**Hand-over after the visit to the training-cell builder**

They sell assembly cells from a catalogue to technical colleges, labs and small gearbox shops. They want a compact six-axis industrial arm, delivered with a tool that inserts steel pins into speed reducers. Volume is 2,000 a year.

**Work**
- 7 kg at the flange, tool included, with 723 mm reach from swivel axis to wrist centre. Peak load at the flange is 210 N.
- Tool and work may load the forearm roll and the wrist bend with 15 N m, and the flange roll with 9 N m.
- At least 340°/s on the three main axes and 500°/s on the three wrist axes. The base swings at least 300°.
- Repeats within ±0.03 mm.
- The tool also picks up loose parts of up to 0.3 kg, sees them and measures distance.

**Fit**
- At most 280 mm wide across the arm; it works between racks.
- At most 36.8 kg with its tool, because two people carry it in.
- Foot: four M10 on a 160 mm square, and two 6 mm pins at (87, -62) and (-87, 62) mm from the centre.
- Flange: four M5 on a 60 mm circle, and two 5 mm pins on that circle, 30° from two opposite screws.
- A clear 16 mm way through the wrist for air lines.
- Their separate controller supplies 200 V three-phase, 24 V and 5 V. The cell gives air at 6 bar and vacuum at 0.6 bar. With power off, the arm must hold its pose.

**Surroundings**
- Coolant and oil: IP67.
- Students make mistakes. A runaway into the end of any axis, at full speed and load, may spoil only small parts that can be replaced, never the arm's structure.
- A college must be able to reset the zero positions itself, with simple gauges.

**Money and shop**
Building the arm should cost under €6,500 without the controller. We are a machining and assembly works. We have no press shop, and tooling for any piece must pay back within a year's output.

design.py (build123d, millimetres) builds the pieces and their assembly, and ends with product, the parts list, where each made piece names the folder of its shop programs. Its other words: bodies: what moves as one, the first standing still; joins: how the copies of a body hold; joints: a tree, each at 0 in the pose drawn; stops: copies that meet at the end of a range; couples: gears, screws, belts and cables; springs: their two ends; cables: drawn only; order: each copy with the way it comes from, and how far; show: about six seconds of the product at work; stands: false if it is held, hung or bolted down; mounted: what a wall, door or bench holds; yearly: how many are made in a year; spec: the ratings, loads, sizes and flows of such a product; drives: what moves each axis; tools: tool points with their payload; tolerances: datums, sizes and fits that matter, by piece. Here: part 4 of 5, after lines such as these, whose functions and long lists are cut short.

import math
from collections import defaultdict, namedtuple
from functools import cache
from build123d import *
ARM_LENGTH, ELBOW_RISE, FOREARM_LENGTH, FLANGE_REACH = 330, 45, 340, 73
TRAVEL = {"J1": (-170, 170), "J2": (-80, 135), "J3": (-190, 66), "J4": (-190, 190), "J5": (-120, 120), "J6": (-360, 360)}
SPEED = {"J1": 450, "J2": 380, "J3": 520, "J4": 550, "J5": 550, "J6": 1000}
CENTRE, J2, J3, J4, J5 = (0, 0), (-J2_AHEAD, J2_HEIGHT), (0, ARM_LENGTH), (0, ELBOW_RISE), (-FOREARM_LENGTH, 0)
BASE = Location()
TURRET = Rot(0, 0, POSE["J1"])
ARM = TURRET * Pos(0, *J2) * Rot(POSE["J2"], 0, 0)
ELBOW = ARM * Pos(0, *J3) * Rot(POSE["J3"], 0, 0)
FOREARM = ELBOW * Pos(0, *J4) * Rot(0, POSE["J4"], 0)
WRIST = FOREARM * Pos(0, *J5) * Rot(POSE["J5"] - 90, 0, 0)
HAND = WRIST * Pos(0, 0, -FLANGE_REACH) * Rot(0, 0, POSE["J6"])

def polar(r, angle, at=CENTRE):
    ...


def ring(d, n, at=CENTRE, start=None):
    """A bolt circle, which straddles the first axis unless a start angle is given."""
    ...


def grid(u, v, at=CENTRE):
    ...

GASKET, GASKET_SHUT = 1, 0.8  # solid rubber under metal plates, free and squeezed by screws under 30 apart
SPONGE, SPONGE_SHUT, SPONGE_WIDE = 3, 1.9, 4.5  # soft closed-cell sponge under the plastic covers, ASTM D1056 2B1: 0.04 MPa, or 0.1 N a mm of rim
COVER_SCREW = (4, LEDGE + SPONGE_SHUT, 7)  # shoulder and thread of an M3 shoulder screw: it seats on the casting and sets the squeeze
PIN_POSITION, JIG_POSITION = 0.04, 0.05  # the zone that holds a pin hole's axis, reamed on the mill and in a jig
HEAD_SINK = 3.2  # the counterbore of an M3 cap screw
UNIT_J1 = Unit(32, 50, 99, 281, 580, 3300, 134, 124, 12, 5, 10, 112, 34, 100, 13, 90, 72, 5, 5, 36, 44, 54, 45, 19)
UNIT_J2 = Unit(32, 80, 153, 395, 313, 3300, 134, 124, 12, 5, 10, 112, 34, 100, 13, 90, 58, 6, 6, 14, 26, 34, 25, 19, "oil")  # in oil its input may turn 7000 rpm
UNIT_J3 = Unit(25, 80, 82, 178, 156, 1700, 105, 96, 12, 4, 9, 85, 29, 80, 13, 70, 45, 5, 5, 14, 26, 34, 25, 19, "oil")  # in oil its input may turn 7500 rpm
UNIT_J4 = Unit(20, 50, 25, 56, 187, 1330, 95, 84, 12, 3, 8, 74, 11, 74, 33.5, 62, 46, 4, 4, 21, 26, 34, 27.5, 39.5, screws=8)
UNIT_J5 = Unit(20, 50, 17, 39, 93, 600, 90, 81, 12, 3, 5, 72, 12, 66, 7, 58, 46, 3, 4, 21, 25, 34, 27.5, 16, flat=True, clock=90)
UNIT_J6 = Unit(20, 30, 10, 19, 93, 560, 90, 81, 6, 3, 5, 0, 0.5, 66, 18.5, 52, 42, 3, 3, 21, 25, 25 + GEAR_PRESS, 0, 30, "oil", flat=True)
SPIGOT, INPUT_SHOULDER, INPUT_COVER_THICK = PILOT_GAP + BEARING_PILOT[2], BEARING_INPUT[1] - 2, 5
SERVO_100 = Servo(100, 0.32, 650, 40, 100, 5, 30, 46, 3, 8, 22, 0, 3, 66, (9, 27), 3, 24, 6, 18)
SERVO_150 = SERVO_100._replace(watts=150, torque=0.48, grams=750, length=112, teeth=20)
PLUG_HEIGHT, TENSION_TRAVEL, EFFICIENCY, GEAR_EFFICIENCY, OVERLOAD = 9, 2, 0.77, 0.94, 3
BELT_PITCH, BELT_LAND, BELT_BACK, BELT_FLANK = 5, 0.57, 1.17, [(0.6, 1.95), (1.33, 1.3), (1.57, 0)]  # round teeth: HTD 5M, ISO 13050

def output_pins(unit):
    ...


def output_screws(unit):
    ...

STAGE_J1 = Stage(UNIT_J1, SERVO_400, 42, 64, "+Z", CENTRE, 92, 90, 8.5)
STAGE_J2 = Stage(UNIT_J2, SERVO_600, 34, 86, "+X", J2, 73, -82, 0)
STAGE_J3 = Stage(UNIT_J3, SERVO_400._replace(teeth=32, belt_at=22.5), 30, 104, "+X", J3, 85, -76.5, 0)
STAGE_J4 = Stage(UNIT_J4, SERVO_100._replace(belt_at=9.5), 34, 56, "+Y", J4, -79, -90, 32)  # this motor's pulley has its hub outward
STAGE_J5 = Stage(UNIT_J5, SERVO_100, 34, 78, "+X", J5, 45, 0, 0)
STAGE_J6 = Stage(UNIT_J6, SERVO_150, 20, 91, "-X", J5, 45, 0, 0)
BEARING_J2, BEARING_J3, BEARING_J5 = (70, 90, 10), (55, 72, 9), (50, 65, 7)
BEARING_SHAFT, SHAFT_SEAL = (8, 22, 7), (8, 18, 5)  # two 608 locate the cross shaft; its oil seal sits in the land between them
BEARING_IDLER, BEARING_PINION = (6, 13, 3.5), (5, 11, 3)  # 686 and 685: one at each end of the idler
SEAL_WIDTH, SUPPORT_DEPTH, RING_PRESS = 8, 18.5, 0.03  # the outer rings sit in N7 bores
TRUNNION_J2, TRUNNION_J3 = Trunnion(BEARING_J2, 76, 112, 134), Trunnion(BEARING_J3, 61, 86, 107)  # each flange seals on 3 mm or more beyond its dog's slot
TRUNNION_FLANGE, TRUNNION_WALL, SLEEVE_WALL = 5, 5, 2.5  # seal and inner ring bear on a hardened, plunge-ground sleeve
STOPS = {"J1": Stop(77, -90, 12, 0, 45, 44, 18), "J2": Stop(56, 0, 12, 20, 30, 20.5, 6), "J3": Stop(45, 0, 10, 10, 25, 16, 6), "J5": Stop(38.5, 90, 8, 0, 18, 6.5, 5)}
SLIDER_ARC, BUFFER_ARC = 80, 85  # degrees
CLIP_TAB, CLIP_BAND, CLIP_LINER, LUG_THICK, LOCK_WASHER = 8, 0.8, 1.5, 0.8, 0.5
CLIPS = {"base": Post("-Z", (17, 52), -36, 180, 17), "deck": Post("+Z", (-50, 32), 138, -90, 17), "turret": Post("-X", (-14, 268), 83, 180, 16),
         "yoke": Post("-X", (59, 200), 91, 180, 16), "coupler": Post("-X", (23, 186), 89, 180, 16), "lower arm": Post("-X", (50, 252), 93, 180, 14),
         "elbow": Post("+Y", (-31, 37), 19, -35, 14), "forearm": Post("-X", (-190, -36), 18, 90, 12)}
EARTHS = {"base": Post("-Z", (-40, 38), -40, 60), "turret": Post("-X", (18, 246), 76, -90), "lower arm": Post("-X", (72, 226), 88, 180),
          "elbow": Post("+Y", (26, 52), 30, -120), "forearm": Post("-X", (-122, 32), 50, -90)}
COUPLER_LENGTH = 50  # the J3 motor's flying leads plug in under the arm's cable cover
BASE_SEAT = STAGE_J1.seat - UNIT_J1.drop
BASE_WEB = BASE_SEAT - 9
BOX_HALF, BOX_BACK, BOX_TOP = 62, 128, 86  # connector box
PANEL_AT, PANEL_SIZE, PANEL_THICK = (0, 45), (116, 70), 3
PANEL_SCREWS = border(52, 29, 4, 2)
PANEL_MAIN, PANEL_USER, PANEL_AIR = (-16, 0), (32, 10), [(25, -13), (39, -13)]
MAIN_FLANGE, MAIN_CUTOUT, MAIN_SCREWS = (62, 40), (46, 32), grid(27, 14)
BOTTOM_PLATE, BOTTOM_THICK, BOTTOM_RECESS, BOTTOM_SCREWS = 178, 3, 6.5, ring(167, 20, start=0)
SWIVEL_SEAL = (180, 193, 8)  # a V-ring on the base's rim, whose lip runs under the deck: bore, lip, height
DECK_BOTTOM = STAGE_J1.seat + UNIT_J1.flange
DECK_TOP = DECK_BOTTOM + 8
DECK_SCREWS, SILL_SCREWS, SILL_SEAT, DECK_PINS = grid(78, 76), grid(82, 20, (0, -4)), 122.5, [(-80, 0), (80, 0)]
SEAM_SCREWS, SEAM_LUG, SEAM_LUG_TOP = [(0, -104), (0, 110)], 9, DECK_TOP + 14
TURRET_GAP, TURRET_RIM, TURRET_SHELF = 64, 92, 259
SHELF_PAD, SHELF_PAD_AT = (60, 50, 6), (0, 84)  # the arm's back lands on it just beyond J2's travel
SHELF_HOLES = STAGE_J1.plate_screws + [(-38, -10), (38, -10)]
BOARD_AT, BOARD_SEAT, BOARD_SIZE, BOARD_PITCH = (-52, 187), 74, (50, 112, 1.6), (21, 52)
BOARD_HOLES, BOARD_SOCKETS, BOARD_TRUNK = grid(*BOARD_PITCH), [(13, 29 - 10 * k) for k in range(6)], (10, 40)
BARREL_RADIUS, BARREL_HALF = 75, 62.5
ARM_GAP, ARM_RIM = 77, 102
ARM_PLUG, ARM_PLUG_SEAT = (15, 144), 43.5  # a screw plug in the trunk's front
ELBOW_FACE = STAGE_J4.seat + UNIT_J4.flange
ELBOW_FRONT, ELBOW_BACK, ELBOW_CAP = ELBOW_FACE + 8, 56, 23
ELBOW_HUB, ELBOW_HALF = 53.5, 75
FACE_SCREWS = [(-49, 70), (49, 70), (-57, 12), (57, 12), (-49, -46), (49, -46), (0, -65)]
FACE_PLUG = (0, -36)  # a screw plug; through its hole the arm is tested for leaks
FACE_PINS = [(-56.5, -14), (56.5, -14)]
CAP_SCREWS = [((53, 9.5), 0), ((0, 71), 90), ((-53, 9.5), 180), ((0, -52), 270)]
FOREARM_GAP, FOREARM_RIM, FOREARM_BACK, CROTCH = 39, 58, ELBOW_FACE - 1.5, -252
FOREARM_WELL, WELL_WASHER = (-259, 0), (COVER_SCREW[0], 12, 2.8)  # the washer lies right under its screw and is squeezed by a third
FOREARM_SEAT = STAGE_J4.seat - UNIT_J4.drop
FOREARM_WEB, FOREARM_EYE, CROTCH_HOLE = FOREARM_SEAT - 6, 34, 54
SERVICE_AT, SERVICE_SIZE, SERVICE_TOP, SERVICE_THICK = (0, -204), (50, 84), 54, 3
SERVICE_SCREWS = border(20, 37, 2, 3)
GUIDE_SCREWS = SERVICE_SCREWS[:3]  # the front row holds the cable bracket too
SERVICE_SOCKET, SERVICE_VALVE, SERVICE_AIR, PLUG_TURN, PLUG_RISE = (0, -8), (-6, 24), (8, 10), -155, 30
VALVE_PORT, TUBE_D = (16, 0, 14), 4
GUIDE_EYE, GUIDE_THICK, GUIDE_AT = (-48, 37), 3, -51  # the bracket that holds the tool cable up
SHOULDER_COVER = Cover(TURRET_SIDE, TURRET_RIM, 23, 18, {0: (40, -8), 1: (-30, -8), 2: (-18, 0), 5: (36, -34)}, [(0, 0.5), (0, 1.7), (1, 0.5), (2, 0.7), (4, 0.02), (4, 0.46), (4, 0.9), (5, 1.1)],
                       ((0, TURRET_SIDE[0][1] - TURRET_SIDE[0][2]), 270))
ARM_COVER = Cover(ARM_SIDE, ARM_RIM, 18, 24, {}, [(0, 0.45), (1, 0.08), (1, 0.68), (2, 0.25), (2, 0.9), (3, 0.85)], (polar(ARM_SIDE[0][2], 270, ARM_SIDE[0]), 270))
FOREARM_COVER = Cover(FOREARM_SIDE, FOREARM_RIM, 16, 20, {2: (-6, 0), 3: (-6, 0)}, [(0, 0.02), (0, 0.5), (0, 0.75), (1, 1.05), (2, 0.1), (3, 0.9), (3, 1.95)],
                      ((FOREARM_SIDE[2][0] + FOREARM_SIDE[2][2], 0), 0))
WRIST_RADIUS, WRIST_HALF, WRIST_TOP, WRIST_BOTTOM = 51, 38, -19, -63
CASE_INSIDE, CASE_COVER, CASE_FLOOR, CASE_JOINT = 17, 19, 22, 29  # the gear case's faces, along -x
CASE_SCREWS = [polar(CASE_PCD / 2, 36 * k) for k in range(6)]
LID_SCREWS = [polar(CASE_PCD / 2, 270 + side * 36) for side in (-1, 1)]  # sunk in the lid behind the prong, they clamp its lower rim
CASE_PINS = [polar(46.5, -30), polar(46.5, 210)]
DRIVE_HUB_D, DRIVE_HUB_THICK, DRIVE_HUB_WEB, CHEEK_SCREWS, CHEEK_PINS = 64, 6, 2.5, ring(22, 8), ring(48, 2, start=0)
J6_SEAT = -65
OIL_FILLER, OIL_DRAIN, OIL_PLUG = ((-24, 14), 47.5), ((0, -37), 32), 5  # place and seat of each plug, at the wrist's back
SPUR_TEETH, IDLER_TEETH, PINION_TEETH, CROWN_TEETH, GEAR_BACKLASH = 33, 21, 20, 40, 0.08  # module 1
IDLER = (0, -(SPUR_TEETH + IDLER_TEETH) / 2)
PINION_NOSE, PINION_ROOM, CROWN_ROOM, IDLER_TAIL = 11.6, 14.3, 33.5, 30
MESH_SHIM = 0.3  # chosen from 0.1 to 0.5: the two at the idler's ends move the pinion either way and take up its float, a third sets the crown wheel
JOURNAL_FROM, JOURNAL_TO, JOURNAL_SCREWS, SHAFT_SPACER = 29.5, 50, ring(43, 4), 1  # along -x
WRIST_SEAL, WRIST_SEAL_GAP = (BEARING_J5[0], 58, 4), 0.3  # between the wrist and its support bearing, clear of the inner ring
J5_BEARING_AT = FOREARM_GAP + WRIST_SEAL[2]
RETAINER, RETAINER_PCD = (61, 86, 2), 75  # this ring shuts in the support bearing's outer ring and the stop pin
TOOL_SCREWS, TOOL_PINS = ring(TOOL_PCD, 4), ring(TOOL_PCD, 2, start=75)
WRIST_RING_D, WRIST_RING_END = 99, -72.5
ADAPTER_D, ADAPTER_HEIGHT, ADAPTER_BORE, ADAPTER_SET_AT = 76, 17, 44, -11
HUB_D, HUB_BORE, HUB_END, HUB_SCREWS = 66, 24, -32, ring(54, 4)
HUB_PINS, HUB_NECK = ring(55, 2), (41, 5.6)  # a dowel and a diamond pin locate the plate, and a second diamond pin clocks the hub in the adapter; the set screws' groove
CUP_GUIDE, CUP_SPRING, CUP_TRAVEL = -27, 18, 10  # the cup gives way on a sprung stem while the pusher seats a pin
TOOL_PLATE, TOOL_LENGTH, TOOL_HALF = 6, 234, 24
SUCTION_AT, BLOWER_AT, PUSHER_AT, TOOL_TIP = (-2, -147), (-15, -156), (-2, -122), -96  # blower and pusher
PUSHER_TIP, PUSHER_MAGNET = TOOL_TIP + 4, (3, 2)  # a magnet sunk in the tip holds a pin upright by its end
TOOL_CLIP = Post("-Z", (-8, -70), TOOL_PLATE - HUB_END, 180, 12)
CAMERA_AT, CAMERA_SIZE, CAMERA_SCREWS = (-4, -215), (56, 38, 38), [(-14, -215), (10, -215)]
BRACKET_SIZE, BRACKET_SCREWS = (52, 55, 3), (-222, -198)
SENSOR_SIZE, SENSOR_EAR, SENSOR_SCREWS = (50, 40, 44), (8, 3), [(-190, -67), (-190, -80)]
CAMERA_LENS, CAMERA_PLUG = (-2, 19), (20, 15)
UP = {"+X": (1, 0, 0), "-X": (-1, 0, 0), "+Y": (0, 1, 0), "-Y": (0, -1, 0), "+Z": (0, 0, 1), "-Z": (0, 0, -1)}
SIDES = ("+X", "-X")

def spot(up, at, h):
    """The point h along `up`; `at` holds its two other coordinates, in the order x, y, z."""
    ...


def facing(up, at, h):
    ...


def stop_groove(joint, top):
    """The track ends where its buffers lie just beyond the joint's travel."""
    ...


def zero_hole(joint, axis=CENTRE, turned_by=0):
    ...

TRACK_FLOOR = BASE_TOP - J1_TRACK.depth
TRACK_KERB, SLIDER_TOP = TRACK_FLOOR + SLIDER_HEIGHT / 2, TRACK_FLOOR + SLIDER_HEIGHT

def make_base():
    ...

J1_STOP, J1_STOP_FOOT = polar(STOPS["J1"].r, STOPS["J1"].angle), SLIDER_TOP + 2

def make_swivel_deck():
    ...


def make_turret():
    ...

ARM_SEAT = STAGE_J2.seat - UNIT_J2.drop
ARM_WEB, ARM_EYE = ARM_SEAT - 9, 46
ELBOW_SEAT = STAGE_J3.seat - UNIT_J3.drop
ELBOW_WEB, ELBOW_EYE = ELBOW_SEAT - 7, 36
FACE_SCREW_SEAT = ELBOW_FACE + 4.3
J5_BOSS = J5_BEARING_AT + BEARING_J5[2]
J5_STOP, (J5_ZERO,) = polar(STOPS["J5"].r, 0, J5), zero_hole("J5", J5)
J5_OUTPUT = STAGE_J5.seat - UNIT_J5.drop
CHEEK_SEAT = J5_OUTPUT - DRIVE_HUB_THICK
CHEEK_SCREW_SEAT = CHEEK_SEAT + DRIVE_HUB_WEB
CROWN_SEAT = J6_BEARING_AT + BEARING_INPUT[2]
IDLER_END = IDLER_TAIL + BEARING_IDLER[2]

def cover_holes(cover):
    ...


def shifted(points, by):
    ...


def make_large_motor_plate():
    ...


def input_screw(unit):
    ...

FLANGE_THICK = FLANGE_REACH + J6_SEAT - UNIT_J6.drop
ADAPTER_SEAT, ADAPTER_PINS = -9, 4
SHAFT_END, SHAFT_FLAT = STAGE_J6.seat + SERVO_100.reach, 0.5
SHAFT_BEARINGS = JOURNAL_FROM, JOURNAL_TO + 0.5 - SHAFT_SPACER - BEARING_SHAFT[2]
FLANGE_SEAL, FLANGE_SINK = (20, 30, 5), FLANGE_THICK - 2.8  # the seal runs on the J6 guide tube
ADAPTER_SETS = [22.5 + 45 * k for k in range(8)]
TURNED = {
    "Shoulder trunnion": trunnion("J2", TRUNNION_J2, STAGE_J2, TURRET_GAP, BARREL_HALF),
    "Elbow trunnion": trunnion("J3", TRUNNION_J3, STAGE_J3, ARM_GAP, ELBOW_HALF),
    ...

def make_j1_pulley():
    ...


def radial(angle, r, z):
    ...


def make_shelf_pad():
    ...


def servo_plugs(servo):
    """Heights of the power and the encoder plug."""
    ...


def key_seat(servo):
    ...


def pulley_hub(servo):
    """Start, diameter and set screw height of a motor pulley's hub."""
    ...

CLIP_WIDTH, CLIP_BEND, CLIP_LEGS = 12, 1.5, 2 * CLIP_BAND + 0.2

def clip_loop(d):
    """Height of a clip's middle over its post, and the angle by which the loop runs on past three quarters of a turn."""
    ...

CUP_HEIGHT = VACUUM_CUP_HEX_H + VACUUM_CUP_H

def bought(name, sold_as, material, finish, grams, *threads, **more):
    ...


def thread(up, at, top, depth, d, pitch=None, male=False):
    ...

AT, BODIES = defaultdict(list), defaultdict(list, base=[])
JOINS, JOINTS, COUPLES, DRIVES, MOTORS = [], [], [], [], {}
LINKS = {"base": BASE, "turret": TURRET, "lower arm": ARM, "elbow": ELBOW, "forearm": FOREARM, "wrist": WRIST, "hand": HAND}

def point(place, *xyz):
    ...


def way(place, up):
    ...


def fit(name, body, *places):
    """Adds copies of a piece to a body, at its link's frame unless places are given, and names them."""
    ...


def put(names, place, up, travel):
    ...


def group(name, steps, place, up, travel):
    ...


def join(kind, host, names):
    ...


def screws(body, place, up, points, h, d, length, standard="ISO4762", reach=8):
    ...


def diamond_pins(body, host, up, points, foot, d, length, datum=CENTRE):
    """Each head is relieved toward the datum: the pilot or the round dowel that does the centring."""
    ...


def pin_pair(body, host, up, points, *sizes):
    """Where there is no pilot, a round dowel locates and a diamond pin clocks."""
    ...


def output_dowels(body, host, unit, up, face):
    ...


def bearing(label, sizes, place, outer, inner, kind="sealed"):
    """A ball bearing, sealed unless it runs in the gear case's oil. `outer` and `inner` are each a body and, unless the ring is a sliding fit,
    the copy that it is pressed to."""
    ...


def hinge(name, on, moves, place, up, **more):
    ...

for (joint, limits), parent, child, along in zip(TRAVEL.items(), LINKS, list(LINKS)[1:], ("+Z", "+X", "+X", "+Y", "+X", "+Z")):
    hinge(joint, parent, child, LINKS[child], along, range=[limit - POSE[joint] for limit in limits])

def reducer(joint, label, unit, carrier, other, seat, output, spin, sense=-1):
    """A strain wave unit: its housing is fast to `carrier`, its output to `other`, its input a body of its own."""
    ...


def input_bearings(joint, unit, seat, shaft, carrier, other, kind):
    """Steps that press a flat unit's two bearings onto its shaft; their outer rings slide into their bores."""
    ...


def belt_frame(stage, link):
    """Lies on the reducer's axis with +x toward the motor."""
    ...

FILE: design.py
def belt_reducer(joint, label, stage, link, other, sense=-1):
    """A stage's reducer, and the steps that fit its pulley."""
    unit, frame = stage.unit, LINKS[link]
    spin = belt_frame(stage, link) * Pos(0, 0, -stage.lift) * Rot(0, 0, 180 / stage.teeth)
    names = reducer(joint, label, unit, link, other, frame * facing(stage.up, stage.axis, stage.seat), LINKS[other] * facing(stage.up, CENTRE, stage.seat), spin, sense)
    holes = TURNED[f"{joint} pulley"][1]["+Z"][0]
    return names, [put(fit(f"{joint} pulley", f"{joint} input", spin), spin, "+Z", 30),
                   screws(f"{joint} input", spin, "+Z", holes.points, holes.top, input_screw(unit), 2 * int((holes.top - unit.top - 0.5) / 2))]


def pulley_on(body, servo, place, up="+Z"):
    name = bought(f"Pulley {servo.teeth}T", f"timing pulley HTD 5M, {servo.teeth} teeth, {servo.belt} mm belt, bore {servo.shaft}, flanged", "aluminium", "aluminium",
                  servo.teeth ** 3 / 380, thread("+X", (0, pulley_hub(servo)[2]), pulley_hub(servo)[1] / 2, 6, 4))
    key = [put(fit("Motor key", body, place * key_seat(servo)), place, "+Y", 8)] if servo.key else []
    return [*key, put(fit(name, body, place), place, up, 30),
            screws(body, place, "+X", [(0, pulley_hub(servo)[2])], servo.shaft / 2 - (0 if key else SHAFT_FLAT) + 6, 4, 6, "ISO4026")]


def belt_drive(joint, stage, link, driven=None, shaft="input", gears=1.0):
    """The servo is screwed to its plate on the bench and gets its pulley; then the plate is set to tension the belt."""
    servo, frame, inboard = stage.servo, belt_frame(stage, link), stage.lift > 0
    place = frame * Pos(stage.centres, 0, 2 * servo.belt_at * inboard) * Rot(0, 180 * inboard, 0)
    spin = place * Rot(0, 0, 0 if stage.belt_teeth % 2 else 180 / servo.teeth)
    sold_as = f"AC servo motor {servo.watts} W, 200 V, {servo.torque} N m, 6500 rpm, with 24 V spring brake and absolute encoder"
    parts = [name for part, share, finish, body, at in (("stator", 0.52, "black paint", link, place), ("rotor", 0.2, "steel", f"{joint} motor", spin),
                                                        ("brake", 0.22, "zinc steel", link, place), ("encoder", 0.06, "#a02018 plastic", link, place))
             for name in fit(bought(f"Servo {servo.watts} W {part}", sold_as, "steel", finish, share * servo.grams), body, at)]
    if stage is STAGE_J4:
        pulley = pulley_on(f"{joint} motor", servo, spin * Pos(0, 0, SERVO_100.belt_at + servo.belt_at) * Rot(180, 0, 0), "-Z")
    else:
        pulley = pulley_on(f"{joint} motor", servo, spin)
    bench = [{"put": parts}, put(fit("Small motor plate" if servo.frame == SERVO_100.frame else "Large motor plate", link, place), place, "+Z", 35),
             screws(link, place, "-Z", ring(servo.pcd, 4), servo.flange, servo.m, servo.flange + servo.plate), *pulley]
    length = stage.belt_teeth * BELT_PITCH
    band = fit(bought(f"{joint} belt", f"timing belt round-tooth 5 mm, high-torque grade, {servo.belt} wide, endless, {length} long, {stage.belt_teeth} teeth", "rubber", "black rubber",
                      length * servo.belt / 295, flexible=True), link, frame * Pos(0, 0, servo.belt_at - servo.belt / 2))
    hinge(f"{joint} motor", link, f"{joint} motor", frame * Pos(stage.centres, 0, 0), "+Z")
    COUPLES.append({"follows": f"{joint} motor", "drive": f"{joint} {shaft}", "between": [pulley[-2]["put"][0], driven or f"{joint} pulley-1"], "belt": band[0]})
    torque = servo.torque * stage.teeth / servo.teeth * gears * stage.unit.ratio * EFFICIENCY * (GEAR_EFFICIENCY if driven else 1)
    DRIVES.append({"joint": joint, "by": parts[:2], "rated": round(min(torque, stage.unit.rated), 1), "peak": round(min(OVERLOAD * torque, stage.unit.peak)),
                   "speed": SPEED[joint], "brake": True})
    MOTORS[joint] = (link, place, servo)
    up = "-Z" if inboard else "+Z"
    # The endless belt is slipped over the pulleys while the plate is slack
    return [*group(f"{joint} servo", bench, frame, "+Z", servo.length + 40), {"put": band, "in_place": "wound"},
            screws(link, place, up, grid(*servo.slots), 0 if inboard else servo.plate, servo.screw, 4 * servo.screw - 4)]


def buffers(joint, body, host, up, top):
    stop, groove, places = STOPS[joint], stop_groove(joint, top), []
    for angle, sense in ((groove.start, 1), (groove.end, -1)):
        end, cradle = (spot(up, polar(stop.r, angle + sense * math.degrees(s / stop.r)), top - stop.depth) for s in (0, stop.cradle))
        places.append(LINKS[body] * Plane(end, x_dir=cradle - end, z_dir=UP[up]).location)
    return put(join("glue", host, fit(f"{joint} buffer", body, *places)), LINKS[body], up, stop.depth + 5)


def stop_pin(joint, body, host, up, at, foot):
    return put(join("press", host, fit(f"{joint} stop pin", body, LINKS[body] * facing(up, at, foot))), LINKS[body], up, STOPS[joint].length + 2)


def zero_plug(body, host, at, h):
    return put(join("press", host, fit("Zero plug", body, LINKS[body] * facing("-X", at, h))), LINKS[body], "-X", 25)


def support(joint, label, sizes, stage, fork, link, host, gap, half):
    """Steps that seat the support bearing in a link, and steps that slide the fork's trunnion into it, with its sleeve and stop dog."""
    frame, outer, head, ends = LINKS[link], LINKS[fork], stage.seat + TRUNNION_FLANGE, STOPS[joint].ends(stage.axis)
    pin = fit(f"{label} trunnion", fork, outer * facing("-X", stage.axis, stage.seat))
    seal = bought(f"{label} seal", f"rotary shaft seal {sizes.bearing[0]} x {sizes.bearing[1]} x {SEAL_WIDTH}, type A, nbr", "rubber", "black rubber", 30)
    seated = [put(bearing(label, sizes.bearing, frame * facing("-X", CENTRE, half - SUPPORT_DEPTH), (link, host), (fork,)), frame, "-X", 30),
              put(join("press", host, fit(seal, link, frame * facing("+X", CENTRE, -half))), frame, "-X", 20), buffers(joint, link, host, "-X", half)]
    dog = fit(f"{label} dog", fork, outer * facing("-X", (ends[0][0], stage.axis[1]), stage.seat))
    track = join("press", pin[0], fit(f"{label} sleeve", fork, outer * facing("-X", stage.axis, gap)))
    bench = [{"put": pin}, put(track, outer, "+X", 25), put(dog, outer, "+X", 35), screws(fork, outer, "-X", ends, head, 5, 12)]
    return seated, [*group(f"{joint} trunnion", bench, outer, "-X", 60), screws(fork, outer, "-X", ring(sizes.pcd, 6, stage.axis), head, 5, 12),
                    zero_plug(fork, pin[0], *zero_hole(joint, stage.axis), head)]


def on_post(link, post):
    """Lies on the post's face, with +x toward its clip or lug."""
    return LINKS[link] * Plane(spot(post.up, post.at, post.top), x_dir=spot(post.up, polar(1, post.toward), 0), z_dir=UP[post.up]).location


def clip(link, post):
    d, face, sold_as = post.d, on_post(link, post), f"rubber-lined P clip for a {post.d} mm cable bundle, M5"
    names = bought(f"Cable clip {d} band", sold_as, "zinc steel", "zinc steel", 0.38 * d), bought(f"Cable clip {d} liner", sold_as, "rubber", "black rubber", d / 10)
    return [put([copy for name in names for copy in fit(name, link, face * Pos(d / 2 + CLIP_TAB, 0, 0) * Rot(0, 0, 180))], face, "+Z", 45),
            screws(link, face, "+Z", [CENTRE], CLIP_LEGS, 5, 8)]


def earth_stud(link):
    face = on_post(link, EARTHS[link])
    return [put(fit("Earth lug", link, face), face, "+Z", 45), put(fit("Lock washer", link, face * Pos(0, 0, LUG_THICK)), face, "+Z", 45),
            screws(link, face, "+Z", [CENTRE], LUG_THICK + LOCK_WASHER, 4, 6)]


def cover_fixing(link, up, points, rim):
    return put(fit("Cover screw", link, *[LINKS[link] * facing(up, at, rim + COVER_SCREW[1]) for at in points]), LINKS[link], up, 20)


def covers(link, cover, seal, names):
    frame, steps = LINKS[link], []
    for up, name, x in zip(SIDES, names, (cover.rim, -cover.rim - SPONGE)):
        if cover is FOREARM_COVER:
            steps.append(put(fit("Sealing washer", link, frame * facing(up, FOREARM_WELL, cover.rim)), frame, up, 35))
        steps += [put(fit(seal, link, frame * facing("+X", CENTRE, x)), frame, up, 35), put(fit(name, link), frame, up, 40),
                  cover_fixing(link, up, cover_holes(cover), cover.rim)]
    return steps


PANEL = Plane((PANEL_AT[0], BOX_BACK + GASKET_SHUT, PANEL_AT[1]), x_dir=(-1, 0, 0), z_dir=(0, 1, 0)).location
PANEL_FACE = PANEL * Pos(0, 0, PANEL_THICK)
BOTTOM = Pos(0, 0, BOTTOM_RECESS - GASKET_SHUT - BOTTOM_THICK)
BOARD = TURRET * facing("-X", BOARD_AT, BOARD_SEAT)
SERVICE = FOREARM * Pos(*SERVICE_AT, SERVICE_TOP + GASKET_SHUT + SERVICE_THICK)


def swivel_steps():
    unit, pulley = belt_reducer("J1", "J1", STAGE_J1, "turret", "base", 1)
    turret = [{"put": fit("Swivel deck", "turret")}, put(unit, TURRET, "-Z", 40),
              screws("turret", TURRET, "-Z", ring(UNIT_J1.pcd, UNIT_J1.n), -STAGE_J1.seat, 5, 18), *pulley,
              stop_pin("J1", "turret", "Swivel deck-1", "+Z", J1_STOP, J1_STOP_FOOT),
              *clip("turret", CLIPS["deck"]), *belt_drive("J1", STAGE_J1, "turret"),
              *pin_pair("turret", "Swivel deck-1", "+Z", DECK_PINS, DECK_BOTTOM, 6, 16),
              put(fit("Turret", "turret"), TURRET, "+Z", 170), screws("turret", TURRET, "+Z", SHELF_HOLES, TURRET_SHELF - 0.5, 6, 6, "ISO4026"),
              screws("turret", TURRET, "-Z", DECK_SCREWS, -DECK_BOTTOM - 0.08, 6, 16, "ISO10642"),
              screws("turret", TURRET, "-Z", SEAM_SCREWS, -DECK_BOTTOM - 0.12, 4, 16, "ISO10642"),
              *[{"put": screws("turret", TURRET, "+Z", [(x, y)], SILL_SEAT, 6, 20)["put"], "path": [(0, 0, 30), (x / 2, 0, 0)]} for x, y in SILL_SCREWS],
              put(join("glue", "Turret-1", fit("Shelf pad", "turret", TURRET * Pos(*SHELF_PAD_AT, TURRET_SHELF))), TURRET, "+Z", 15)]
    aside = Rot(0, 0, -(SLIDER_ARC + BUFFER_ARC) / 2)
    pads = join("glue", "Base-1", fit("J1 buffer", "base", Pos(0, 0, TRACK_FLOOR) * aside, Pos(0, 0, SLIDER_TOP) * Rot(0, 180, 0) * aside))  # at their round ends only
    slider = fit("J1 slider", "base", Pos(0, 0, TRACK_FLOOR))
    join("glue", slider[0], pads)
    return [{"put": fit("Base", "base")}, put(pads, BASE, "+Z", 50), put(slider, BASE, "+Z", 50), output_dowels("base", "Base-1", UNIT_J1, "+Z", BASE_SEAT),
            put(join("press", "Base-1", fit("Swivel seal", "base", Pos(0, 0, DECK_BOTTOM - SWIVEL_SEAL[2]))), BASE, "+Z", 15),
            put(join("press", "Base-1", fit("J1 guide tube", "base")), BASE, "+Z", 60), *group("turret", turret, BASE, "+Z", 80),
            screws("base", BASE, "-Z", output_screws(UNIT_J1), -BASE_WEB, 5, 18)]


def shoulder_steps():
    unit, pulley = belt_reducer("J2", "J2", STAGE_J2, "turret", "lower arm")
    seated, pinned = support("J2", "Shoulder", TRUNNION_J2, STAGE_J2, "turret", "lower arm", "Lower arm-1", TURRET_GAP, BARREL_HALF)
    seated += [output_dowels("lower arm", "Lower arm-1", UNIT_J2, "+X", ARM_SEAT), screws("lower arm", ARM, "-Y", [ARM_PLUG], ARM_PLUG_SEAT, 5, 6, "ISO4026")]
    return [*group("lower arm", [{"put": fit("Lower arm", "lower arm")}, *seated], ARM, "+Z", 170), put(unit, TURRET, "+X", 70),
            screws("turret", TURRET, "+X", ring(UNIT_J2.pcd, UNIT_J2.n, J2), STAGE_J2.seat + UNIT_J2.flange, 5, 18),
            put(fit("Washer screw", "lower arm", *[ARM * facing("-X", at, -ARM_WEB) for at in output_screws(UNIT_J2)]), ARM, "-X", 150), *pinned, *pulley,
            *belt_drive("J2", STAGE_J2, "turret")]


def elbow_steps():
    unit, pulley = belt_reducer("J3", "J3", STAGE_J3, "lower arm", "elbow")
    seated, pinned = support("J3", "Elbow", TRUNNION_J3, STAGE_J3, "lower arm", "elbow", "Elbow housing-1", ARM_GAP, ELBOW_HALF)
    seated.append(output_dowels("elbow", "Elbow housing-1", UNIT_J3, "+X", ELBOW_SEAT))
    return [*group("elbow", [{"put": fit("Elbow housing", "elbow")}, *seated], ARM, "+Z", 180), put(unit, ARM, "+X", 60),
            screws("lower arm", ARM, "+X", ring(UNIT_J3.pcd, UNIT_J3.n, J3), STAGE_J3.seat + UNIT_J3.flange, 4, 16),
            screws("elbow", ELBOW, "-X", output_screws(UNIT_J3), -ELBOW_WEB, UNIT_J3.om, 16, reach=160), *pinned, *pulley,
            *belt_drive("J3", STAGE_J3, "lower arm")]


def roll_steps():
    unit, pulley = belt_reducer("J4", "J4", STAGE_J4, "elbow", "forearm")
    face = [{"put": fit("Elbow face", "elbow")}, put(unit, ELBOW, "-Y", 30),
            screws("elbow", ELBOW, "-Y", ring(UNIT_J4.pcd, UNIT_J4.n, J4), -STAGE_J4.seat, 3, 14),
            screws("elbow", ELBOW, "-Y", [FACE_PLUG], -ELBOW_FACE, 6, 6, "ISO4026"), *pulley, *belt_drive("J4", STAGE_J4, "elbow")]
    forearm = [{"put": fit("Forearm", "forearm")},
               put(join("press", "Forearm-1", fit("J4 guide tube", "forearm", FOREARM * facing("+Y", CENTRE, 0))), FOREARM, "+Y", 45),
               output_dowels("forearm", "Forearm-1", UNIT_J4, "+Y", FOREARM_SEAT)]
    return [*pin_pair("elbow", "Elbow housing-1", "-Y", FACE_PINS, -ELBOW_FRONT - 6.5, 4, 10), *group("roll drive", face, ELBOW, "-Y", 150),
            screws("elbow", ELBOW, "-Y", FACE_SCREWS, -FACE_SCREW_SEAT, 4, 12), *group("forearm", forearm, FOREARM, "-Y", 50),
            screws("forearm", FOREARM, "-Y", output_screws(UNIT_J4), -FOREARM_WEB, UNIT_J4.om, 12), *clip("forearm", CLIPS["forearm"]),
            put(join("snap", "Forearm-1", fit("Crotch plug", "forearm", FOREARM * facing("-Y", CENTRE, -CROTCH))), FOREARM, "-Y", 160)]

def wrist_steps():
    seat, apex = WRIST * Pos(0, 0, J6_SEAT), WRIST * Pos(0, *IDLER)
    cross, idler = (WRIST * Plane((0, *at), x_dir=(0, 0, 1), z_dir=UP["-X"]).location for at in (CENTRE, IDLER))
    last = reducer("J6", "J6", UNIT_J6, "wrist", "hand", seat, HAND * Pos(0, 0, J6_SEAT + FLANGE_REACH), seat)
    crown = join("press", last[2], fit("Crown wheel", "J6 input", apex * Rot(180, 0, 180 / CROWN_TEETH)))
    pilot, upper = input_bearings("J6", UNIT_J6, seat, last[2], "wrist", "hand", "open")
    stage = [{"put": last}, pilot, put(fit("Input shim", "wrist", seat * Pos(0, 0, UNIT_J6.top)), WRIST, "+Z", 15), upper,
             put(fit("Crown shim", "J6 input", WRIST * Pos(0, 0, CROWN_SEAT)), WRIST, "+Z", 15), put(crown, WRIST, "+Z", 15)]
    gears = [{"put": fit("Idler shaft", "J6 idler", idler)},
             *[put(join("press", "Idler shaft-1", fit(name, "J6 idler", idler)), WRIST, "+X", 20) for name in ("Idler gear", "Bevel pinion")],
             put(bearing("Pinion", BEARING_PINION, idler * Pos(0, 0, PINION_NOSE), ("wrist",), ("J6 idler", "Idler shaft-1"), "open"), WRIST, "+X", 15),
             put(bearing("Idler", BEARING_IDLER, idler * Pos(0, 0, IDLER_TAIL), ("wrist",), ("J6 idler", "Idler shaft-1"), "open"), WRIST, "-X", 15)]
    lid = [{"put": fit("Gear case lid", "wrist")}, buffers("J5", "wrist", "Gear case lid-1", "-X", WRIST_HALF),
           put(fit("Idler shim", "wrist", idler * Pos(0, 0, IDLER_END)), WRIST, "+X", 15)]
    flange = [{"put": fit("Tool flange", "hand")}, output_dowels("hand", "Tool flange-1", UNIT_J6, "+Z", FLANGE_THICK),
              *pin_pair("hand", "Tool flange-1", "-Z", TOOL_PINS, ADAPTER_PINS - 10, 5, 10),
              put(join("press", "Tool flange-1", fit("Flange seal", "hand", HAND * Pos(0, 0, FLANGE_THICK - FLANGE_SEAL[2]))), HAND, "+Z", 12)]
    wrist = [{"put": fit("Wrist housing", "wrist")}, *pin_pair("wrist", "Wrist housing-1", "-X", CASE_PINS, CASE_JOINT - 5, 4, 10),
             put(fit("Pinion shim", "wrist", idler * Pos(0, 0, PINION_NOSE - MESH_SHIM)), WRIST, "-X", 45), *group("idler", gears, WRIST, "-X", 45),
             *group("gear case lid", lid, WRIST, "-X", 45), screws("wrist", WRIST, "-X", LID_SCREWS, WRIST_HALF - HEAD_SINK, 3, 12),
             put(fit("Gear case cover", "wrist", WRIST * facing("+X", CENTRE, -CASE_COVER)), WRIST, "+Z", 70),
             screws("wrist", WRIST, "+X", CASE_SCREWS, -CASE_INSIDE, 3, 18, "ISO7380"), *group("last stage", stage, WRIST, "-Z", 40),
             put(fit("Wrist ring", "wrist"), WRIST, "-Z", 20), screws("wrist", WRIST, "-Z", ring(UNIT_J6.pcd, UNIT_J6.n), -WRIST_RING_END - HEAD_SINK, 3, 16),
             *group("flange", flange, HAND, "-Z", 20), screws("hand", HAND, "-Z", output_screws(UNIT_J6), -FLANGE_SINK, 3, 8),
             put(join("press", "Wrist housing-1", fit("J6 guide tube", "wrist")), WRIST, "+Z", 125),
             *[screws("wrist", WRIST, "+Y", [at], h, OIL_PLUG, 6, "ISO4026") for at, h in (OIL_FILLER, OIL_DRAIN)]]
    shaft, pressed = cross * Rot(0, 0, 2 * 360 / SPUR_TEETH), ("J6 cross shaft", "Cross shaft-1")
    spindle = [{"put": fit("Cross shaft", "J6 cross shaft", shaft)}, put(join("press", "Cross shaft-1", fit("Cross gear", "J6 cross shaft", shaft)), WRIST, "+X", 15),
               put(bearing("Gear", BEARING_SHAFT, cross * Pos(0, 0, SHAFT_BEARINGS[0]), ("wrist",), pressed, "open C3"), WRIST, "-X", 45)]
    cartridge = [{"put": fit("Wrist trunnion", "wrist", cross)},
                 put(join("press", "Wrist trunnion-1", fit("Shaft seal", "wrist", WRIST * facing("+X", CENTRE, 0.5 - SHAFT_BEARINGS[1]))), WRIST, "+X", 25),
                 *group("spindle", spindle, WRIST, "+X", 45),
                 put(bearing("Shaft", BEARING_SHAFT, cross * Pos(0, 0, SHAFT_BEARINGS[1]), ("wrist",), pressed, "sealed C3"), WRIST, "-X", 30),
                 put(fit("Shaft spacer", "J6 cross shaft", shaft * Pos(0, 0, SHAFT_BEARINGS[1] + BEARING_SHAFT[2])), WRIST, "-X", 25)]
    hinge("J6 idler", "wrist", "J6 idler", apex, "+X")
    hinge("J6 cross shaft", "wrist", "J6 cross shaft", WRIST, "-X")
    COUPLES.append({"follows": "J6 idler", "drive": "J6 input", "ratio": -CROWN_TEETH / PINION_TEETH, "between": ["Bevel pinion-1", "Crown wheel-1"]})
    COUPLES.append({"follows": "J6 cross shaft", "drive": "J6 idler", "ratio": IDLER_TEETH / SPUR_TEETH, "between": ["Cross gear-1", "Idler gear-1"]})
    unit, pulley = belt_reducer("J5", "Flat", STAGE_J5, "forearm", "wrist")
    driven = pulley_on("J6 cross shaft", SERVO_150, shaft * Pos(0, 0, STAGE_J6.seat))
    prong, retainer_face = FOREARM * facing("+X", J5, STAGE_J5.seat), J5_BOSS + RETAINER[2]
    pinned = [{"put": fit("Drive hub", "wrist", WRIST * facing("+X", CENTRE, 0))}, output_dowels("wrist", "Drive hub-1", UNIT_J5, "+X", J5_OUTPUT),
              diamond_pins("wrist", "Drive hub-1", "-X", CHEEK_PINS, -CHEEK_SEAT - 5, UNIT_J5.pin, 10)]
    hub = [{"put": unit[:2]}, *group("drive hub", pinned, WRIST, "-X", 15), screws("wrist", WRIST, "-X", output_screws(UNIT_J5), -CHEEK_SEAT - HEAD_SINK, 3, 8)]
    generator = [{"put": unit[2:]}, *input_bearings("J5", UNIT_J5, prong, unit[2], "forearm", "wrist", "sealed")]
    steps = [put(join("press", "Forearm-1", fit("Wrist seal", "forearm", FOREARM * facing("+X", J5, WRIST_SEAL_GAP - J5_BEARING_AT))), FOREARM, "-X", 25),
             put(bearing("Wrist", BEARING_J5, cross * Pos(0, 0, J5_BEARING_AT), ("forearm", "Forearm-1"), ("wrist",)), FOREARM, "-X", 25),
             *group("wrist", wrist, WRIST, "-Z", 130), *group("bend drive", hub, FOREARM, "+X", 40),
             screws("wrist", WRIST, "+X", CHEEK_SCREWS, CHEEK_SCREW_SEAT, 4, 8, reach=30), *group("J5 wave generator", generator, FOREARM, "+X", 40),
             put(fit("J5 input cover", "forearm", prong), FOREARM, "+X", 20),
             screws("forearm", prong, "+Z", ring(UNIT_J5.pcd, UNIT_J5.n), UNIT_J5.flange + INPUT_COVER_THICK, 3, 16),
             *group("cross shaft", cartridge + driven, WRIST, "-X", 45), screws("wrist", WRIST, "-X", JOURNAL_SCREWS, JOURNAL_TO, 3, 18),
             stop_pin("J5", "forearm", "Forearm-1", "-X", J5_STOP, WRIST_HALF - STOPS["J5"].depth + 0.5),
             put(fit("Bearing retainer", "forearm", FOREARM * facing("+X", J5, -retainer_face)), FOREARM, "-X", 25),
             screws("forearm", FOREARM, "-X", ring(RETAINER_PCD, 4, J5), retainer_face, 3, 8), zero_plug("forearm", "Bearing retainer-1", J5_ZERO, retainer_face),
             *pulley, *belt_drive("J5", STAGE_J5, "forearm"),
             *belt_drive("J6", STAGE_J6, "forearm", driven[0]["put"][0], "cross shaft", CROWN_TEETH / PINION_TEETH * IDLER_TEETH / SPUR_TEETH)]
    DRIVES[-1]["with"] = "J5"
    return steps


def closing_steps():
    def on(name, body, face, *points):
        return put(fit(name, body, *[face * Pos(*at) for at in points]), face, "+Z", 25)

    # Panel and service plate get their fittings on the bench and their leads before they are screwed on; the bottom plate comes after the panel.
    panel = [{"put": fit("Connector panel", "base", PANEL)}, on("Connector gasket", "base", PANEL_FACE, PANEL_MAIN),
             on("Main connector", "base", PANEL_FACE, (*PANEL_MAIN, GASKET_SHUT)), screws("base", PANEL_FACE, "+Z", shifted(MAIN_SCREWS, PANEL_MAIN), 4 + GASKET_SHUT, 3, 8),
             on("User inlet", "base", PANEL_FACE, PANEL_USER), on("Air union", "base", PANEL_FACE, *PANEL_AIR)]
    plate = [{"put": fit("Service plate", "forearm", SERVICE * Pos(0, 0, -SERVICE_THICK))}, on("User socket", "forearm", SERVICE, SERVICE_SOCKET),
             on("Air union", "forearm", SERVICE, SERVICE_AIR), on("Flow valve", "forearm", SERVICE, SERVICE_VALVE)]
    return [on("Battery board", "turret", BOARD, CENTRE), screws("turret", BOARD, "+Z", BOARD_HOLES, BOARD_SIZE[2], 3, 6),
            on("Panel gasket", "base", PANEL * Pos(0, 0, -GASKET_SHUT), CENTRE), *group("panel", panel, PANEL, "+Z", 25),
            screws("base", PANEL_FACE, "+Z", PANEL_SCREWS, 0, 4, 10),
            put(fit("Bottom gasket", "base", Pos(0, 0, BOTTOM_RECESS - GASKET)), BASE, "-Z", 15), put(fit("Bottom plate", "base", BOTTOM), BASE, "-Z", 15),
            screws("base", BOTTOM, "-Z", BOTTOM_SCREWS, 0, 4, 10, "ISO7380"),
            on("Service gasket", "forearm", FOREARM * Pos(0, 0, SERVICE_TOP), SERVICE_AT),
            *group("service plate", plate, SERVICE, "+Z", 25), on("Cable bracket", "forearm", SERVICE, CENTRE),
            screws("forearm", SERVICE, "+Z", GUIDE_SCREWS, GUIDE_THICK, 3, 14), screws("forearm", SERVICE, "+Z", SERVICE_SCREWS[len(GUIDE_SCREWS):], 0, 3, 10),
            on("Grommet", "forearm", SERVICE * facing("-Y", GUIDE_EYE, -GUIDE_AT), CENTRE),
            on("Tool plug", "forearm", SERVICE * Pos(*SERVICE_SOCKET) * Rot(0, 0, PLUG_TURN), CENTRE),
            *covers("turret", SHOULDER_COVER, "Shoulder gasket", ("Shoulder belt cover", "Shoulder cable cover")),
            *covers("lower arm", ARM_COVER, "Arm gasket", ("Arm belt cover", "Arm cable cover")),
            *covers("forearm", FOREARM_COVER, "Forearm gasket", ("Forearm J5 cover", "Forearm J6 cover")),
            put(fit("Elbow gasket", "elbow", ELBOW * facing("-Y", CENTRE, -ELBOW_BACK - SPONGE)), ELBOW, "+Y", 30), put(fit("Elbow cap", "elbow"), ELBOW, "+Y", 40),
            cover_fixing("elbow", "+Y", [at for at, _ in CAP_SCREWS], ELBOW_BACK)]


def tool_steps():
    under, cup = HUB_END - TOOL_PLATE, HAND * Pos(*SUCTION_AT, TOOL_TIP + CUP_HEIGHT)
    camera = fit("Camera", "hand", seat := HAND * Pos(*CAMERA_AT, HUB_END))
    for name, at in (("Camera lens", CAMERA_LENS), ("Camera plug", CAMERA_PLUG)):
        camera += fit(name, "hand", seat * facing("-Y", at, CAMERA_SIZE[1] / 2))
    hub = [{"put": fit("Tool hub", "hand")}, *pin_pair("hand", "Tool hub-1", "-Z", HUB_PINS, -HUB_END - 5, 4, 10),
           diamond_pins("hand", "Tool hub-1", "+Z", HUB_PINS[:1], -ADAPTER_HEIGHT - 5, 4, 10)]
    guide = HAND * Pos(*SUCTION_AT, HUB_END)
    holder = fit("Cup holder", "hand", guide) + fit("Cup stem", "cup", guide) + fit("Cup spring", "hand", guide * Pos(0, 0, CUP_GUIDE - CUP_SPRING))
    JOINTS.append({"name": "cup", "type": "slide", "on": "hand", "moves": "cup", "at": point(guide, 0, 0, CUP_GUIDE), "axis": way(HAND, "+Z"), "range": [0, CUP_TRAVEL]})
    return [put(fit("Tool adapter", "hand"), HAND, "-Z", 20),
            screws("hand", HAND, "-Z", TOOL_SCREWS, -ADAPTER_SEAT, 5, 16), *group("tool hub", hub, HAND, "-Z", 25),
            *[screws("hand", HAND * radial(angle, 0, ADAPTER_SET_AT), "+Z", [CENTRE], HUB_NECK[0] / 2 + 16, 5, 16, "ISO4026") for angle in ADAPTER_SETS],
            put(fit("Tool plate", "hand", HAND * Pos(0, 0, under)), HAND, "-Z", 20), screws("hand", HAND, "-Z", HUB_SCREWS, -under, 5, 12, "ISO7380"),
            put(camera, HAND, "+Z", 20), screws("hand", HAND, "-Z", CAMERA_SCREWS, -under, 4, 12),
            put(fit("Sensor bracket", "hand", HAND * facing("+X", CENTRE, TOOL_HALF)), HAND, "+X", 20),
            screws("hand", HAND, "+X", [(y, under + TOOL_PLATE / 2) for y in BRACKET_SCREWS], TOOL_HALF + BRACKET_SIZE[2], 3, 10),
            put(fit("Distance sensor", "hand"), HAND, "-Z", 50), screws("hand", HAND, "-X", SENSOR_SCREWS, SENSOR_EAR[1] - TOOL_HALF, 3, 6),
            put(fit("Pin pusher", "hand", HAND * Pos(*PUSHER_AT)), HAND, "-Z", 20), screws("hand", HAND, "+Z", [PUSHER_AT], HUB_END, 4, 12),
            put(join("glue", "Pin pusher-1", fit("Pusher magnet", "hand", HAND * Pos(*PUSHER_AT, PUSHER_TIP + 0.1))), HAND, "-Z", 8), put(holder, HAND, "+Z", 55),
            put(fit("Air union", "hand", HAND * Pos(*BLOWER_AT, HUB_END)), HAND, "+Z", 20), *clip("hand", TOOL_CLIP),
            put(fit("Vacuum cup fitting", "cup", cup) + fit("Vacuum cup cup", "cup", cup), HAND, "-Z", 12)]


# ================================================================ harness
def via(body, xyz, heading, place=None):
    place = place or LINKS[body]
    return [body, point(place, *xyz), tuple(Vector(way(place, heading)).normalized())]


def clip_middle(link, post):
    return on_post(link, post) * Pos(post.d / 2 + CLIP_TAB, 0, clip_loop(post.d)[0])


def in_clip(link, post, heading, aside=0.0):
    return via(link, (aside, 0, 0), heading, clip_middle(link, post))


# The bundle's middle line: it lies on each joint's axis where it crosses that joint, and twists between two clips, whose bends give it slack.
# The free lengths are about 360 at J1, 380 at J2, 180 at J3 and 250 at J4: at full twist the outer lines need 0.3% of slack at most.
BUNDLE = {"base clip": in_clip("base", CLIPS["base"], "-Y"), "base side": via("base", (-50, -26, 22), (-0.1, -1, 0)),
          "base loop": via("base", (-25, -52, 22), "+X"), "base bend": via("base", (0, -27, 23), "+Y"),
          "J1 in": via("base", (0, 0, BASE_WEB), "+Z"), "J1 out": via("turret", (0, 0, 126), "+Z"),
          "deck bend": via("turret", (-24, 10, 149), (-1, 0.4, 0)), "deck clip": in_clip("turret", CLIPS["deck"], "-Y"),
          "turret window": via("turret", (-68, 14, 152), (-1, -0.1, 0.3)), "turret bay": via("turret", (-94, 6, 186), (0, -0.2, 1)),
          "turret clip": in_clip("turret", CLIPS["turret"], "+Y"), "J2 bend": via("turret", (-96, J2[0], J2[1] - 26), "+Z"),
          "J2 in": via("turret", (-70, *J2), "+X"), "J2 out": via("lower arm", (-36, 0, 0), "+X"),
          "barrel": via("lower arm", (-8, 8, 32), (0, 0.3, 1)), "trunk": via("lower arm", (-28, 28, 95), (-0.4, 0.3, 1)),
          "yoke": via("lower arm", (-54, 42, 140), (-1, 0.1, 0.8)), "arm window": via("lower arm", (-82, 44, 158), (-1, 0, 0.6)),
          "yoke clip": in_clip("lower arm", CLIPS["yoke"], "+Y"), "arm clip": in_clip("lower arm", CLIPS["lower arm"], "+Y"),
          "J3 bend": via("lower arm", (-105, 5, ARM_LENGTH - 24), (0, -0.3, 1)), "J3 in": via("lower arm", (-82, *J3), "+X"),
          "J3 out": via("elbow", (-62, 0, 0), "+X"), "elbow clip": in_clip("elbow", CLIPS["elbow"], "-Y"),
          "J4 bend": via("elbow", (0, 0, ELBOW_RISE + 5), (0, -1, -0.1)), "J4 in": via("elbow", (0, -24, ELBOW_RISE), "-Y"),
          "J4 out": via("forearm", (0, FOREARM_WEB, 0), "-Y"), "under motor": via("forearm", (-24, -154, -29), "-Y"),
          "forearm clip": in_clip("forearm", CLIPS["forearm"], "-Y")}
# Each line is loose, fine-stranded ETFE cores in a thin braided sleeve, as in the harnesses of such arms: they slide on each other as they twist.
# Power to J1, J2 and J3 is 4 x 0.75 mm2 (cores of 1.5) and to J4, J5 and J6 4 x 0.34 mm2 (1.15), each with a brake pair of 0.25 mm2, all for 600 V.
# The lines lie in this order round the user cable: diameter, first and last station.
LINES = {"user": (4, "base clip", "forearm clip"), "earth": (2.5, "base clip", "forearm clip"),
         "vacuum": (TUBE_D, "base clip", "forearm clip"), "air": (TUBE_D, "base clip", "forearm clip"),
         "J4 power": (4, "base clip", "elbow clip"), "J4 encoder": (3, "turret clip", "elbow clip"),
         "J1 power": (5, "base clip", "deck clip"), "J2 power": (5, "base clip", "deck clip"), "trunk": (5, "base clip", "deck clip"),
         "J3 power": (5, "base clip", "yoke clip"), "J3 encoder": (3, "turret clip", "yoke clip"),
         "J5 power": (4, "base clip", "forearm clip"), "J5 encoder": (3, "turret clip", "forearm clip"),
         "J6 power": (4, "base clip", "forearm clip"), "J6 encoder": (3, "turret clip", "forearm clip")}
COUPLER = clip_middle("lower arm", CLIPS["coupler"]) * Rot(-90, 0, 0)


def harness_steps():
    steps = [step for link, name in (("base", "base"), ("turret", "turret"), ("lower arm", "yoke"), ("lower arm", "lower arm"), ("elbow", "elbow"))
             for step in clip(link, CLIPS[name])]
    band, fixing = clip("lower arm", CLIPS["coupler"])
    held = [{"put": band["put"]}, put(join("clamp", band["put"][1], fit("Lead coupler", "lower arm", COUPLER)), COUPLER, "+Z", COUPLER_LENGTH)]
    return [*steps, *group("coupler", held, ARM, "-X", 45), fixing, *[step for link in EARTHS for step in earth_stud(link)]]


# The lines are threaded with their contacts crimped on; these click into the plugs' housings afterwards.
ORDER = swivel_steps() + shoulder_steps() + elbow_steps() + roll_steps() + wrist_steps() + harness_steps() + closing_steps() + tool_steps()


def stations_between(first, last):
    names = list(BUNDLE)
    return names[names.index(first):names.index(last) + 1]


def lay(line, station):
    """A line's place in the bundle's section."""
    around = {name: d for name, (d, *run) in LINES.items() if name != "user" and station in stations_between(*run)}
    if line not in around:
        return CENTRE
    girth, before = sum(around.values()), sum(list(around.values())[:list(around).index(line)])
    return polar(girth / math.tau + 1.8 - around[line] / 2, 360 * (before + around[line] / 2) / girth)


def strand(line, *run):
    """One line from station to station; it keeps its place in the bundle round every bend."""
    stations, axes, heading = {}, [Vector(1, 0, 0), Vector(0, 1, 0)], Vector(0, 0, 1)
    for name, (body, at, onward) in BUNDLE.items():
        onward, (u, v) = Vector(onward), lay(line, name)
        axes = [axis - (heading + onward) * (axis.dot(onward) / (1 + heading.dot(onward))) for axis in axes]
        stations[name] = [body, tuple(Vector(at) + axes[0] * u + axes[1] * v), tuple(heading := onward)]
    return [stations[name] for name in stations_between(*(run or LINES[line][1:]))]


def cable(d, colour, *stations):
    return {"d": d, "finish": f"{colour} rubber", "through": stations}


def from_connector(x, y):
    return via("base", (PANEL_MAIN[0] + x, y, GASKET_SHUT - 16), "-Z", PANEL_FACE)


def on_board(at, heading):
    return via("turret", (*at, BOARD_SIZE[2] + 1), heading, BOARD)


def at_motor(joint, entries):
    link, place, servo = MOTORS[joint]
    return [via(link, Vector(servo.frame / 2 + PLUG_HEIGHT / 2, 0, z) - 4 * Vector(UP.get(entry, entry)), entry, place) for z, entry in zip(servo_plugs(servo), entries)]


def at_coupler(end):
    return [via("lower arm", (x, 0, end * (COUPLER_LENGTH / 2 - 1)), "-Z", COUPLER) for x in (2, -2.5)]


def lead_pair(joint, starts, branches, ends):
    return [cable(d, colour, *start, *[via(MOTORS[joint][0], *station) for station in branch], end)
            for d, colour, start, branch, end in zip((LINES[f"{joint} power"][0], 3), ("#d06018", "#30303a"), starts, branches, ends)]


def motor_cables(joint, ends, branches):
    """Power with brake from the main connector, and the encoder line from the board, each to its plug."""
    number = list(TRAVEL).index(joint)
    ways = [[from_connector(15 - 6 * number, -9), *strand(f"{joint} power")], [on_board(BOARD_SOCKETS[number], "+Z")]]
    if f"{joint} encoder" in LINES:
        x, y = BOARD_SOCKETS[number]
        ways[1] += [via("turret", (x + 3.5 * (number - 5), y - 18, 20), "-Y", BOARD), *strand(f"{joint} encoder")]
    return lead_pair(joint, ways, branches, ends)


def user_line(colour, line, inlet, outlet, depth, x):
    """From the forearm's clip it goes round the front of the J5 motor to the service plate."""
    y = STAGE_J5.motor[0]
    over = [via("forearm", ((x + outlet[0]) / 2, y, 26), (0.3, 1, 0))] * (outlet != SERVICE_SOCKET)
    return cable(TUBE_D, colour, via("base", (*inlet, -depth), "-Z", PANEL_FACE), *strand(line), via("forearm", (x - 6, y, -26), (0.2, -1, 0)),
                 via("forearm", (x, y - 24, 0), (0.2, 0, 1)), *over, via("forearm", (*outlet, -depth), "+Z", SERVICE))


def lug(link, heading="-X"):
    return via(link, (11, 0, 2.2), heading, on_post(link, EARTHS[link]))


def earth_wire(start, end, *stations):
    """It is crimped into one lug with the wire before it; the barrel is drawn for one"""
    return cable(2.5, "green", lug(start, "+X"), *stations, lug(end))


def through_wrist(x):
    """A tube's way between the prongs, through the hollow flange and along under the tool plate."""
    return [via("forearm", (19 - x, -16, 31), "-Y", SERVICE), via("forearm", (x, -318, 50), (0, -0.6, -1)), via("wrist", (x, 0, WRIST_TOP + 4), "-Z"),
            via("hand", (x, 0, HUB_END), "-Z"), via("hand", (x + 6, -22, -50), (0.2, -1, 0)), via("hand", (x + 8, -72, -50), "-Y")]


HARNESS = [
    *motor_cables("J1", at_motor("J1", ("-Y", "-Y")), [[((-72, 24, 171), (-0.2, 0.7, 1)), ((-56, 37, 194), (1, 0.2, 0.2))],
                                                       [((-90, -26, 170), (0, 1, 1)), ((-72, 2, 204), (1, 0.7, 0.8))]]),
    *motor_cables("J2", at_motor("J2", ("+Z", "+Z")), [[((-80, -8, 153), "-Y"), ((-50, -32, 146), "+X")],
                                                       [((-95, -26, 161), (0, 1, -0.7)), ((-83, -9, 161), (1, 0.3, 0.6))]]),
    *motor_cables("J3", at_coupler(1), [[((-99, 22, 228), (0, -1, -0.1))], [((-101, 24, 224), "-Y")]]),
    *lead_pair("J3", [[end] for end in at_coupler(-1)],
               [[((-96, 22, 138), (0.4, 1, -0.2)), ((-72, 44, 133), (1, 0.6, -0.1)), ((-19, 64, 122), "+X")], [((-95, 22, 143), (0.4, 1, -0.3)), ((-72, 37, 135), (1, 0.3, -0.3))]],
               at_motor("J3", ("+Z", "+Z"))),
    *motor_cables("J4", at_motor("J4", ("-X", "-X")), [[((-3, 19, 34), (0.4, -1, -0.2))], [((11, 57, 62), (0.5, 1, -0.7))]]),
    *motor_cables("J5", at_motor("J5", ("+Y", "-Z")), [[((-12, -237, -32), (1, -0.2, -0.5)), ((14, -214, -37), (0.2, 1, 0.6))],
                                                       [((-7, -209, -24), (1, 0.2, -0.5)), ((7, -192, -20), (-0.2, 1, 0.7))]]),
    *motor_cables("J6", at_motor("J6", ("-Y", "-Z")), [[((-8, -214, -36), (1, -0.1, 0)), ((11, -202, -36), (0.4, 1, 0.1)), ((5, -164, -30), (-0.5, 1, 0.5))],
                                                       [((-4, -225, -34), "+X"), ((22, -196, -32), "+Y"), ((24, -156, -30), "+Y"), ((29, -137, -13), (0.5, 0.2, 1))]]),
    cable(5, "#30303a", from_connector(-8, 0), *strand("trunk"), via("turret", (-100, -16, 150), "-Y"), on_board(BOARD_TRUNK, "-Z")),
    cable(2.5, "green", from_connector(19, -12), via("base", (-20, 80, 34), (-0.7, -1, 0)), lug("base")),
    earth_wire("base", "turret", via("base", (-18, 68, 30), "+X"), *strand("earth", "base clip", "turret bay")),
    earth_wire("turret", "lower arm", via("turret", (-79, 4, 222), "-Y"), *strand("earth", "turret clip", "yoke clip")),
    earth_wire("lower arm", "elbow", *strand("earth", "arm clip", "elbow clip")),
    earth_wire("elbow", "forearm", via("elbow", (10, 18, 32), (-0.4, -1, 0.2)), *strand("earth", "J4 in", "forearm clip"),
               *[via("forearm", *station) for station in (((-6, -222, -40), "+X"), ((17, -196, -39), "+Y"), ((17, -150, -36), "+Y"), ((17, -124, -8), "+Z"), ((-6, -123, 10), "-X"))]),
    user_line("grey", "user", PANEL_USER, SERVICE_SOCKET, 10, -15),
    user_line("#2868c0", "vacuum", PANEL_AIR[0], SERVICE_AIR, 14, -10), user_line("#2868c0", "air", PANEL_AIR[1], SERVICE_VALVE, 14, -20),
]
TOOL_LINES = [
    cable(TUBE_D, "black", via("forearm", (*SERVICE_AIR, 13), "+Z", SERVICE), *through_wrist(-3.5), via("hand", (-20, -100, -56), (-1, -0.5, 0)),
          via("hand", (-40, -116, -34), (0, -0.3, 1)), via("hand", (-18, -134, 0), (1, -0.8, 0)), via("hand", (*SUCTION_AT, HUB_END + 17), "-Z")),
    cable(TUBE_D, "black", via("forearm", VALVE_PORT, "+X", SERVICE * Pos(*SERVICE_VALVE)), via("forearm", (23, 8, 22), (0, -1, 0.4), SERVICE),
          *through_wrist(3.5), via("hand", (-20, -114, -58), (-1, -0.7, 0)), via("hand", (-42, -134, -32), (-0.1, -0.3, 1)),
          via("hand", (-29, -150, -5), (1, -0.7, 0)), via("hand", (*BLOWER_AT, HUB_END + 13), "-Z")),
    cable(TUBE_D, "black", via("hand", (*BLOWER_AT, HUB_END - 14), "-Z"), via("hand", (*BLOWER_AT, TOOL_TIP + 12), "-Z")),
    cable(8, "black", via("forearm", (*polar(36, PLUG_TURN, SERVICE_SOCKET), PLUG_RISE), (*polar(1, PLUG_TURN), 0), SERVICE),
          via("forearm", (GUIDE_EYE[0], GUIDE_AT - GUIDE_THICK / 2, GUIDE_EYE[1]), (-0.2, -1, 0), SERVICE), via("forearm", (-86, -326, 98), (-0.6, -0.8, -0.3)),
          via("forearm", (-116, -346, 45), (0, 0.2, -1)), via("forearm", (-106, -306, -30), (0.3, 0.5, -1)), via("hand", (-58, 30, -36), (0.3, -1, -0.5)),
          in_clip("hand", TOOL_CLIP, "-Y", -2), via("hand", (-25, -150, -48), "-Y"), via("hand", (-14, SENSOR_SIZE[1] - TOOL_LENGTH, -52), "-Y")),
    cable(3.5, "black", via("forearm", (*polar(30, PLUG_TURN, SERVICE_SOCKET), PLUG_RISE + 5), (-1, -0.3, 0.5), SERVICE),
          via("forearm", (-72, -250, 111), (-1, -0.4, 0)), via("forearm", (-100, -246, 92), (-0.2, 0.3, -1)), via("forearm", (-98, -232, 30), "-Z"),
          via("forearm", (-84, -270, -50), (0.2, -0.8, -1)), via("hand", (-46, 0, -38), (0.3, -1, -0.3)), in_clip("hand", TOOL_CLIP, "-Y", 3.8),
          via("hand", (-32, -102, -35), (-0.1, -1, 0.9)), via("hand", (4, -124, -18), (1, -0.8, 0)), via("hand", (22, -172, -18), (0.3, -1, 0.1)),
          via("hand", (36, -222, -8), (0.1, -1, 0.2)), via("hand", (22, -239, -3), "-X")),
]


# ================================================================ close tolerances
def pin_holes(up, face, points, zone=PIN_POSITION):
    return [{"at": [round(c, 2) for c in spot(up, at, face - 2)], "size": "H7", "position": zone} for at in points]


PIN_HOLES = {
    "Base": pin_holes("+Z", BASE_SEAT, output_pins(UNIT_J1)),
    "Swivel deck": pin_holes("+Z", DECK_TOP, DECK_PINS), "Turret": pin_holes("-Z", -DECK_TOP, DECK_PINS),
    "Lower arm": pin_holes("+X", ARM_SEAT, output_pins(UNIT_J2)),
    "Elbow housing": pin_holes("+X", ELBOW_SEAT, output_pins(UNIT_J3)) + pin_holes("-Y", -ELBOW_FRONT, FACE_PINS),
    "Elbow face": pin_holes("+Y", ELBOW_FRONT, FACE_PINS),
    "Forearm": pin_holes("+Y", FOREARM_SEAT, output_pins(UNIT_J4)),
    "Drive hub": pin_holes("+Z", J5_OUTPUT, output_pins(UNIT_J5) + CHEEK_PINS),
    "Wrist housing": pin_holes("+X", CHEEK_SEAT, CHEEK_PINS) + pin_holes("-X", CASE_JOINT, CASE_PINS),
    "Gear case lid": pin_holes("+X", -CASE_JOINT, CASE_PINS),
    "Tool flange": pin_holes("-Z", 0, output_pins(UNIT_J6) + TOOL_PINS),
    "Tool adapter": pin_holes("+Z", 0, TOOL_PINS) + pin_holes("-Z", ADAPTER_HEIGHT, HUB_PINS[:1]),
    "Tool hub": pin_holes("-Z", -HUB_END, HUB_PINS), "Tool plate": pin_holes("+Z", TOOL_PLATE, HUB_PINS, JIG_POSITION),
}


def copies(name, piece):
    return [place * piece for place in AT[name]]

if __name__ == "__main__":
    assembly = Compound(children=[
        *copies("J1 pulley", make_j1_pulley()),  # J1 pulley
        *copies("Swivel deck", make_swivel_deck()),  # Swivel deck
        *copies("Large motor plate", make_large_motor_plate()),  # Large motor plate
        *copies("Turret", make_turret()),  # Turret
        *copies("Shelf pad", make_shelf_pad()),  # Shelf pad
        *copies("Base", make_base()),  # Base
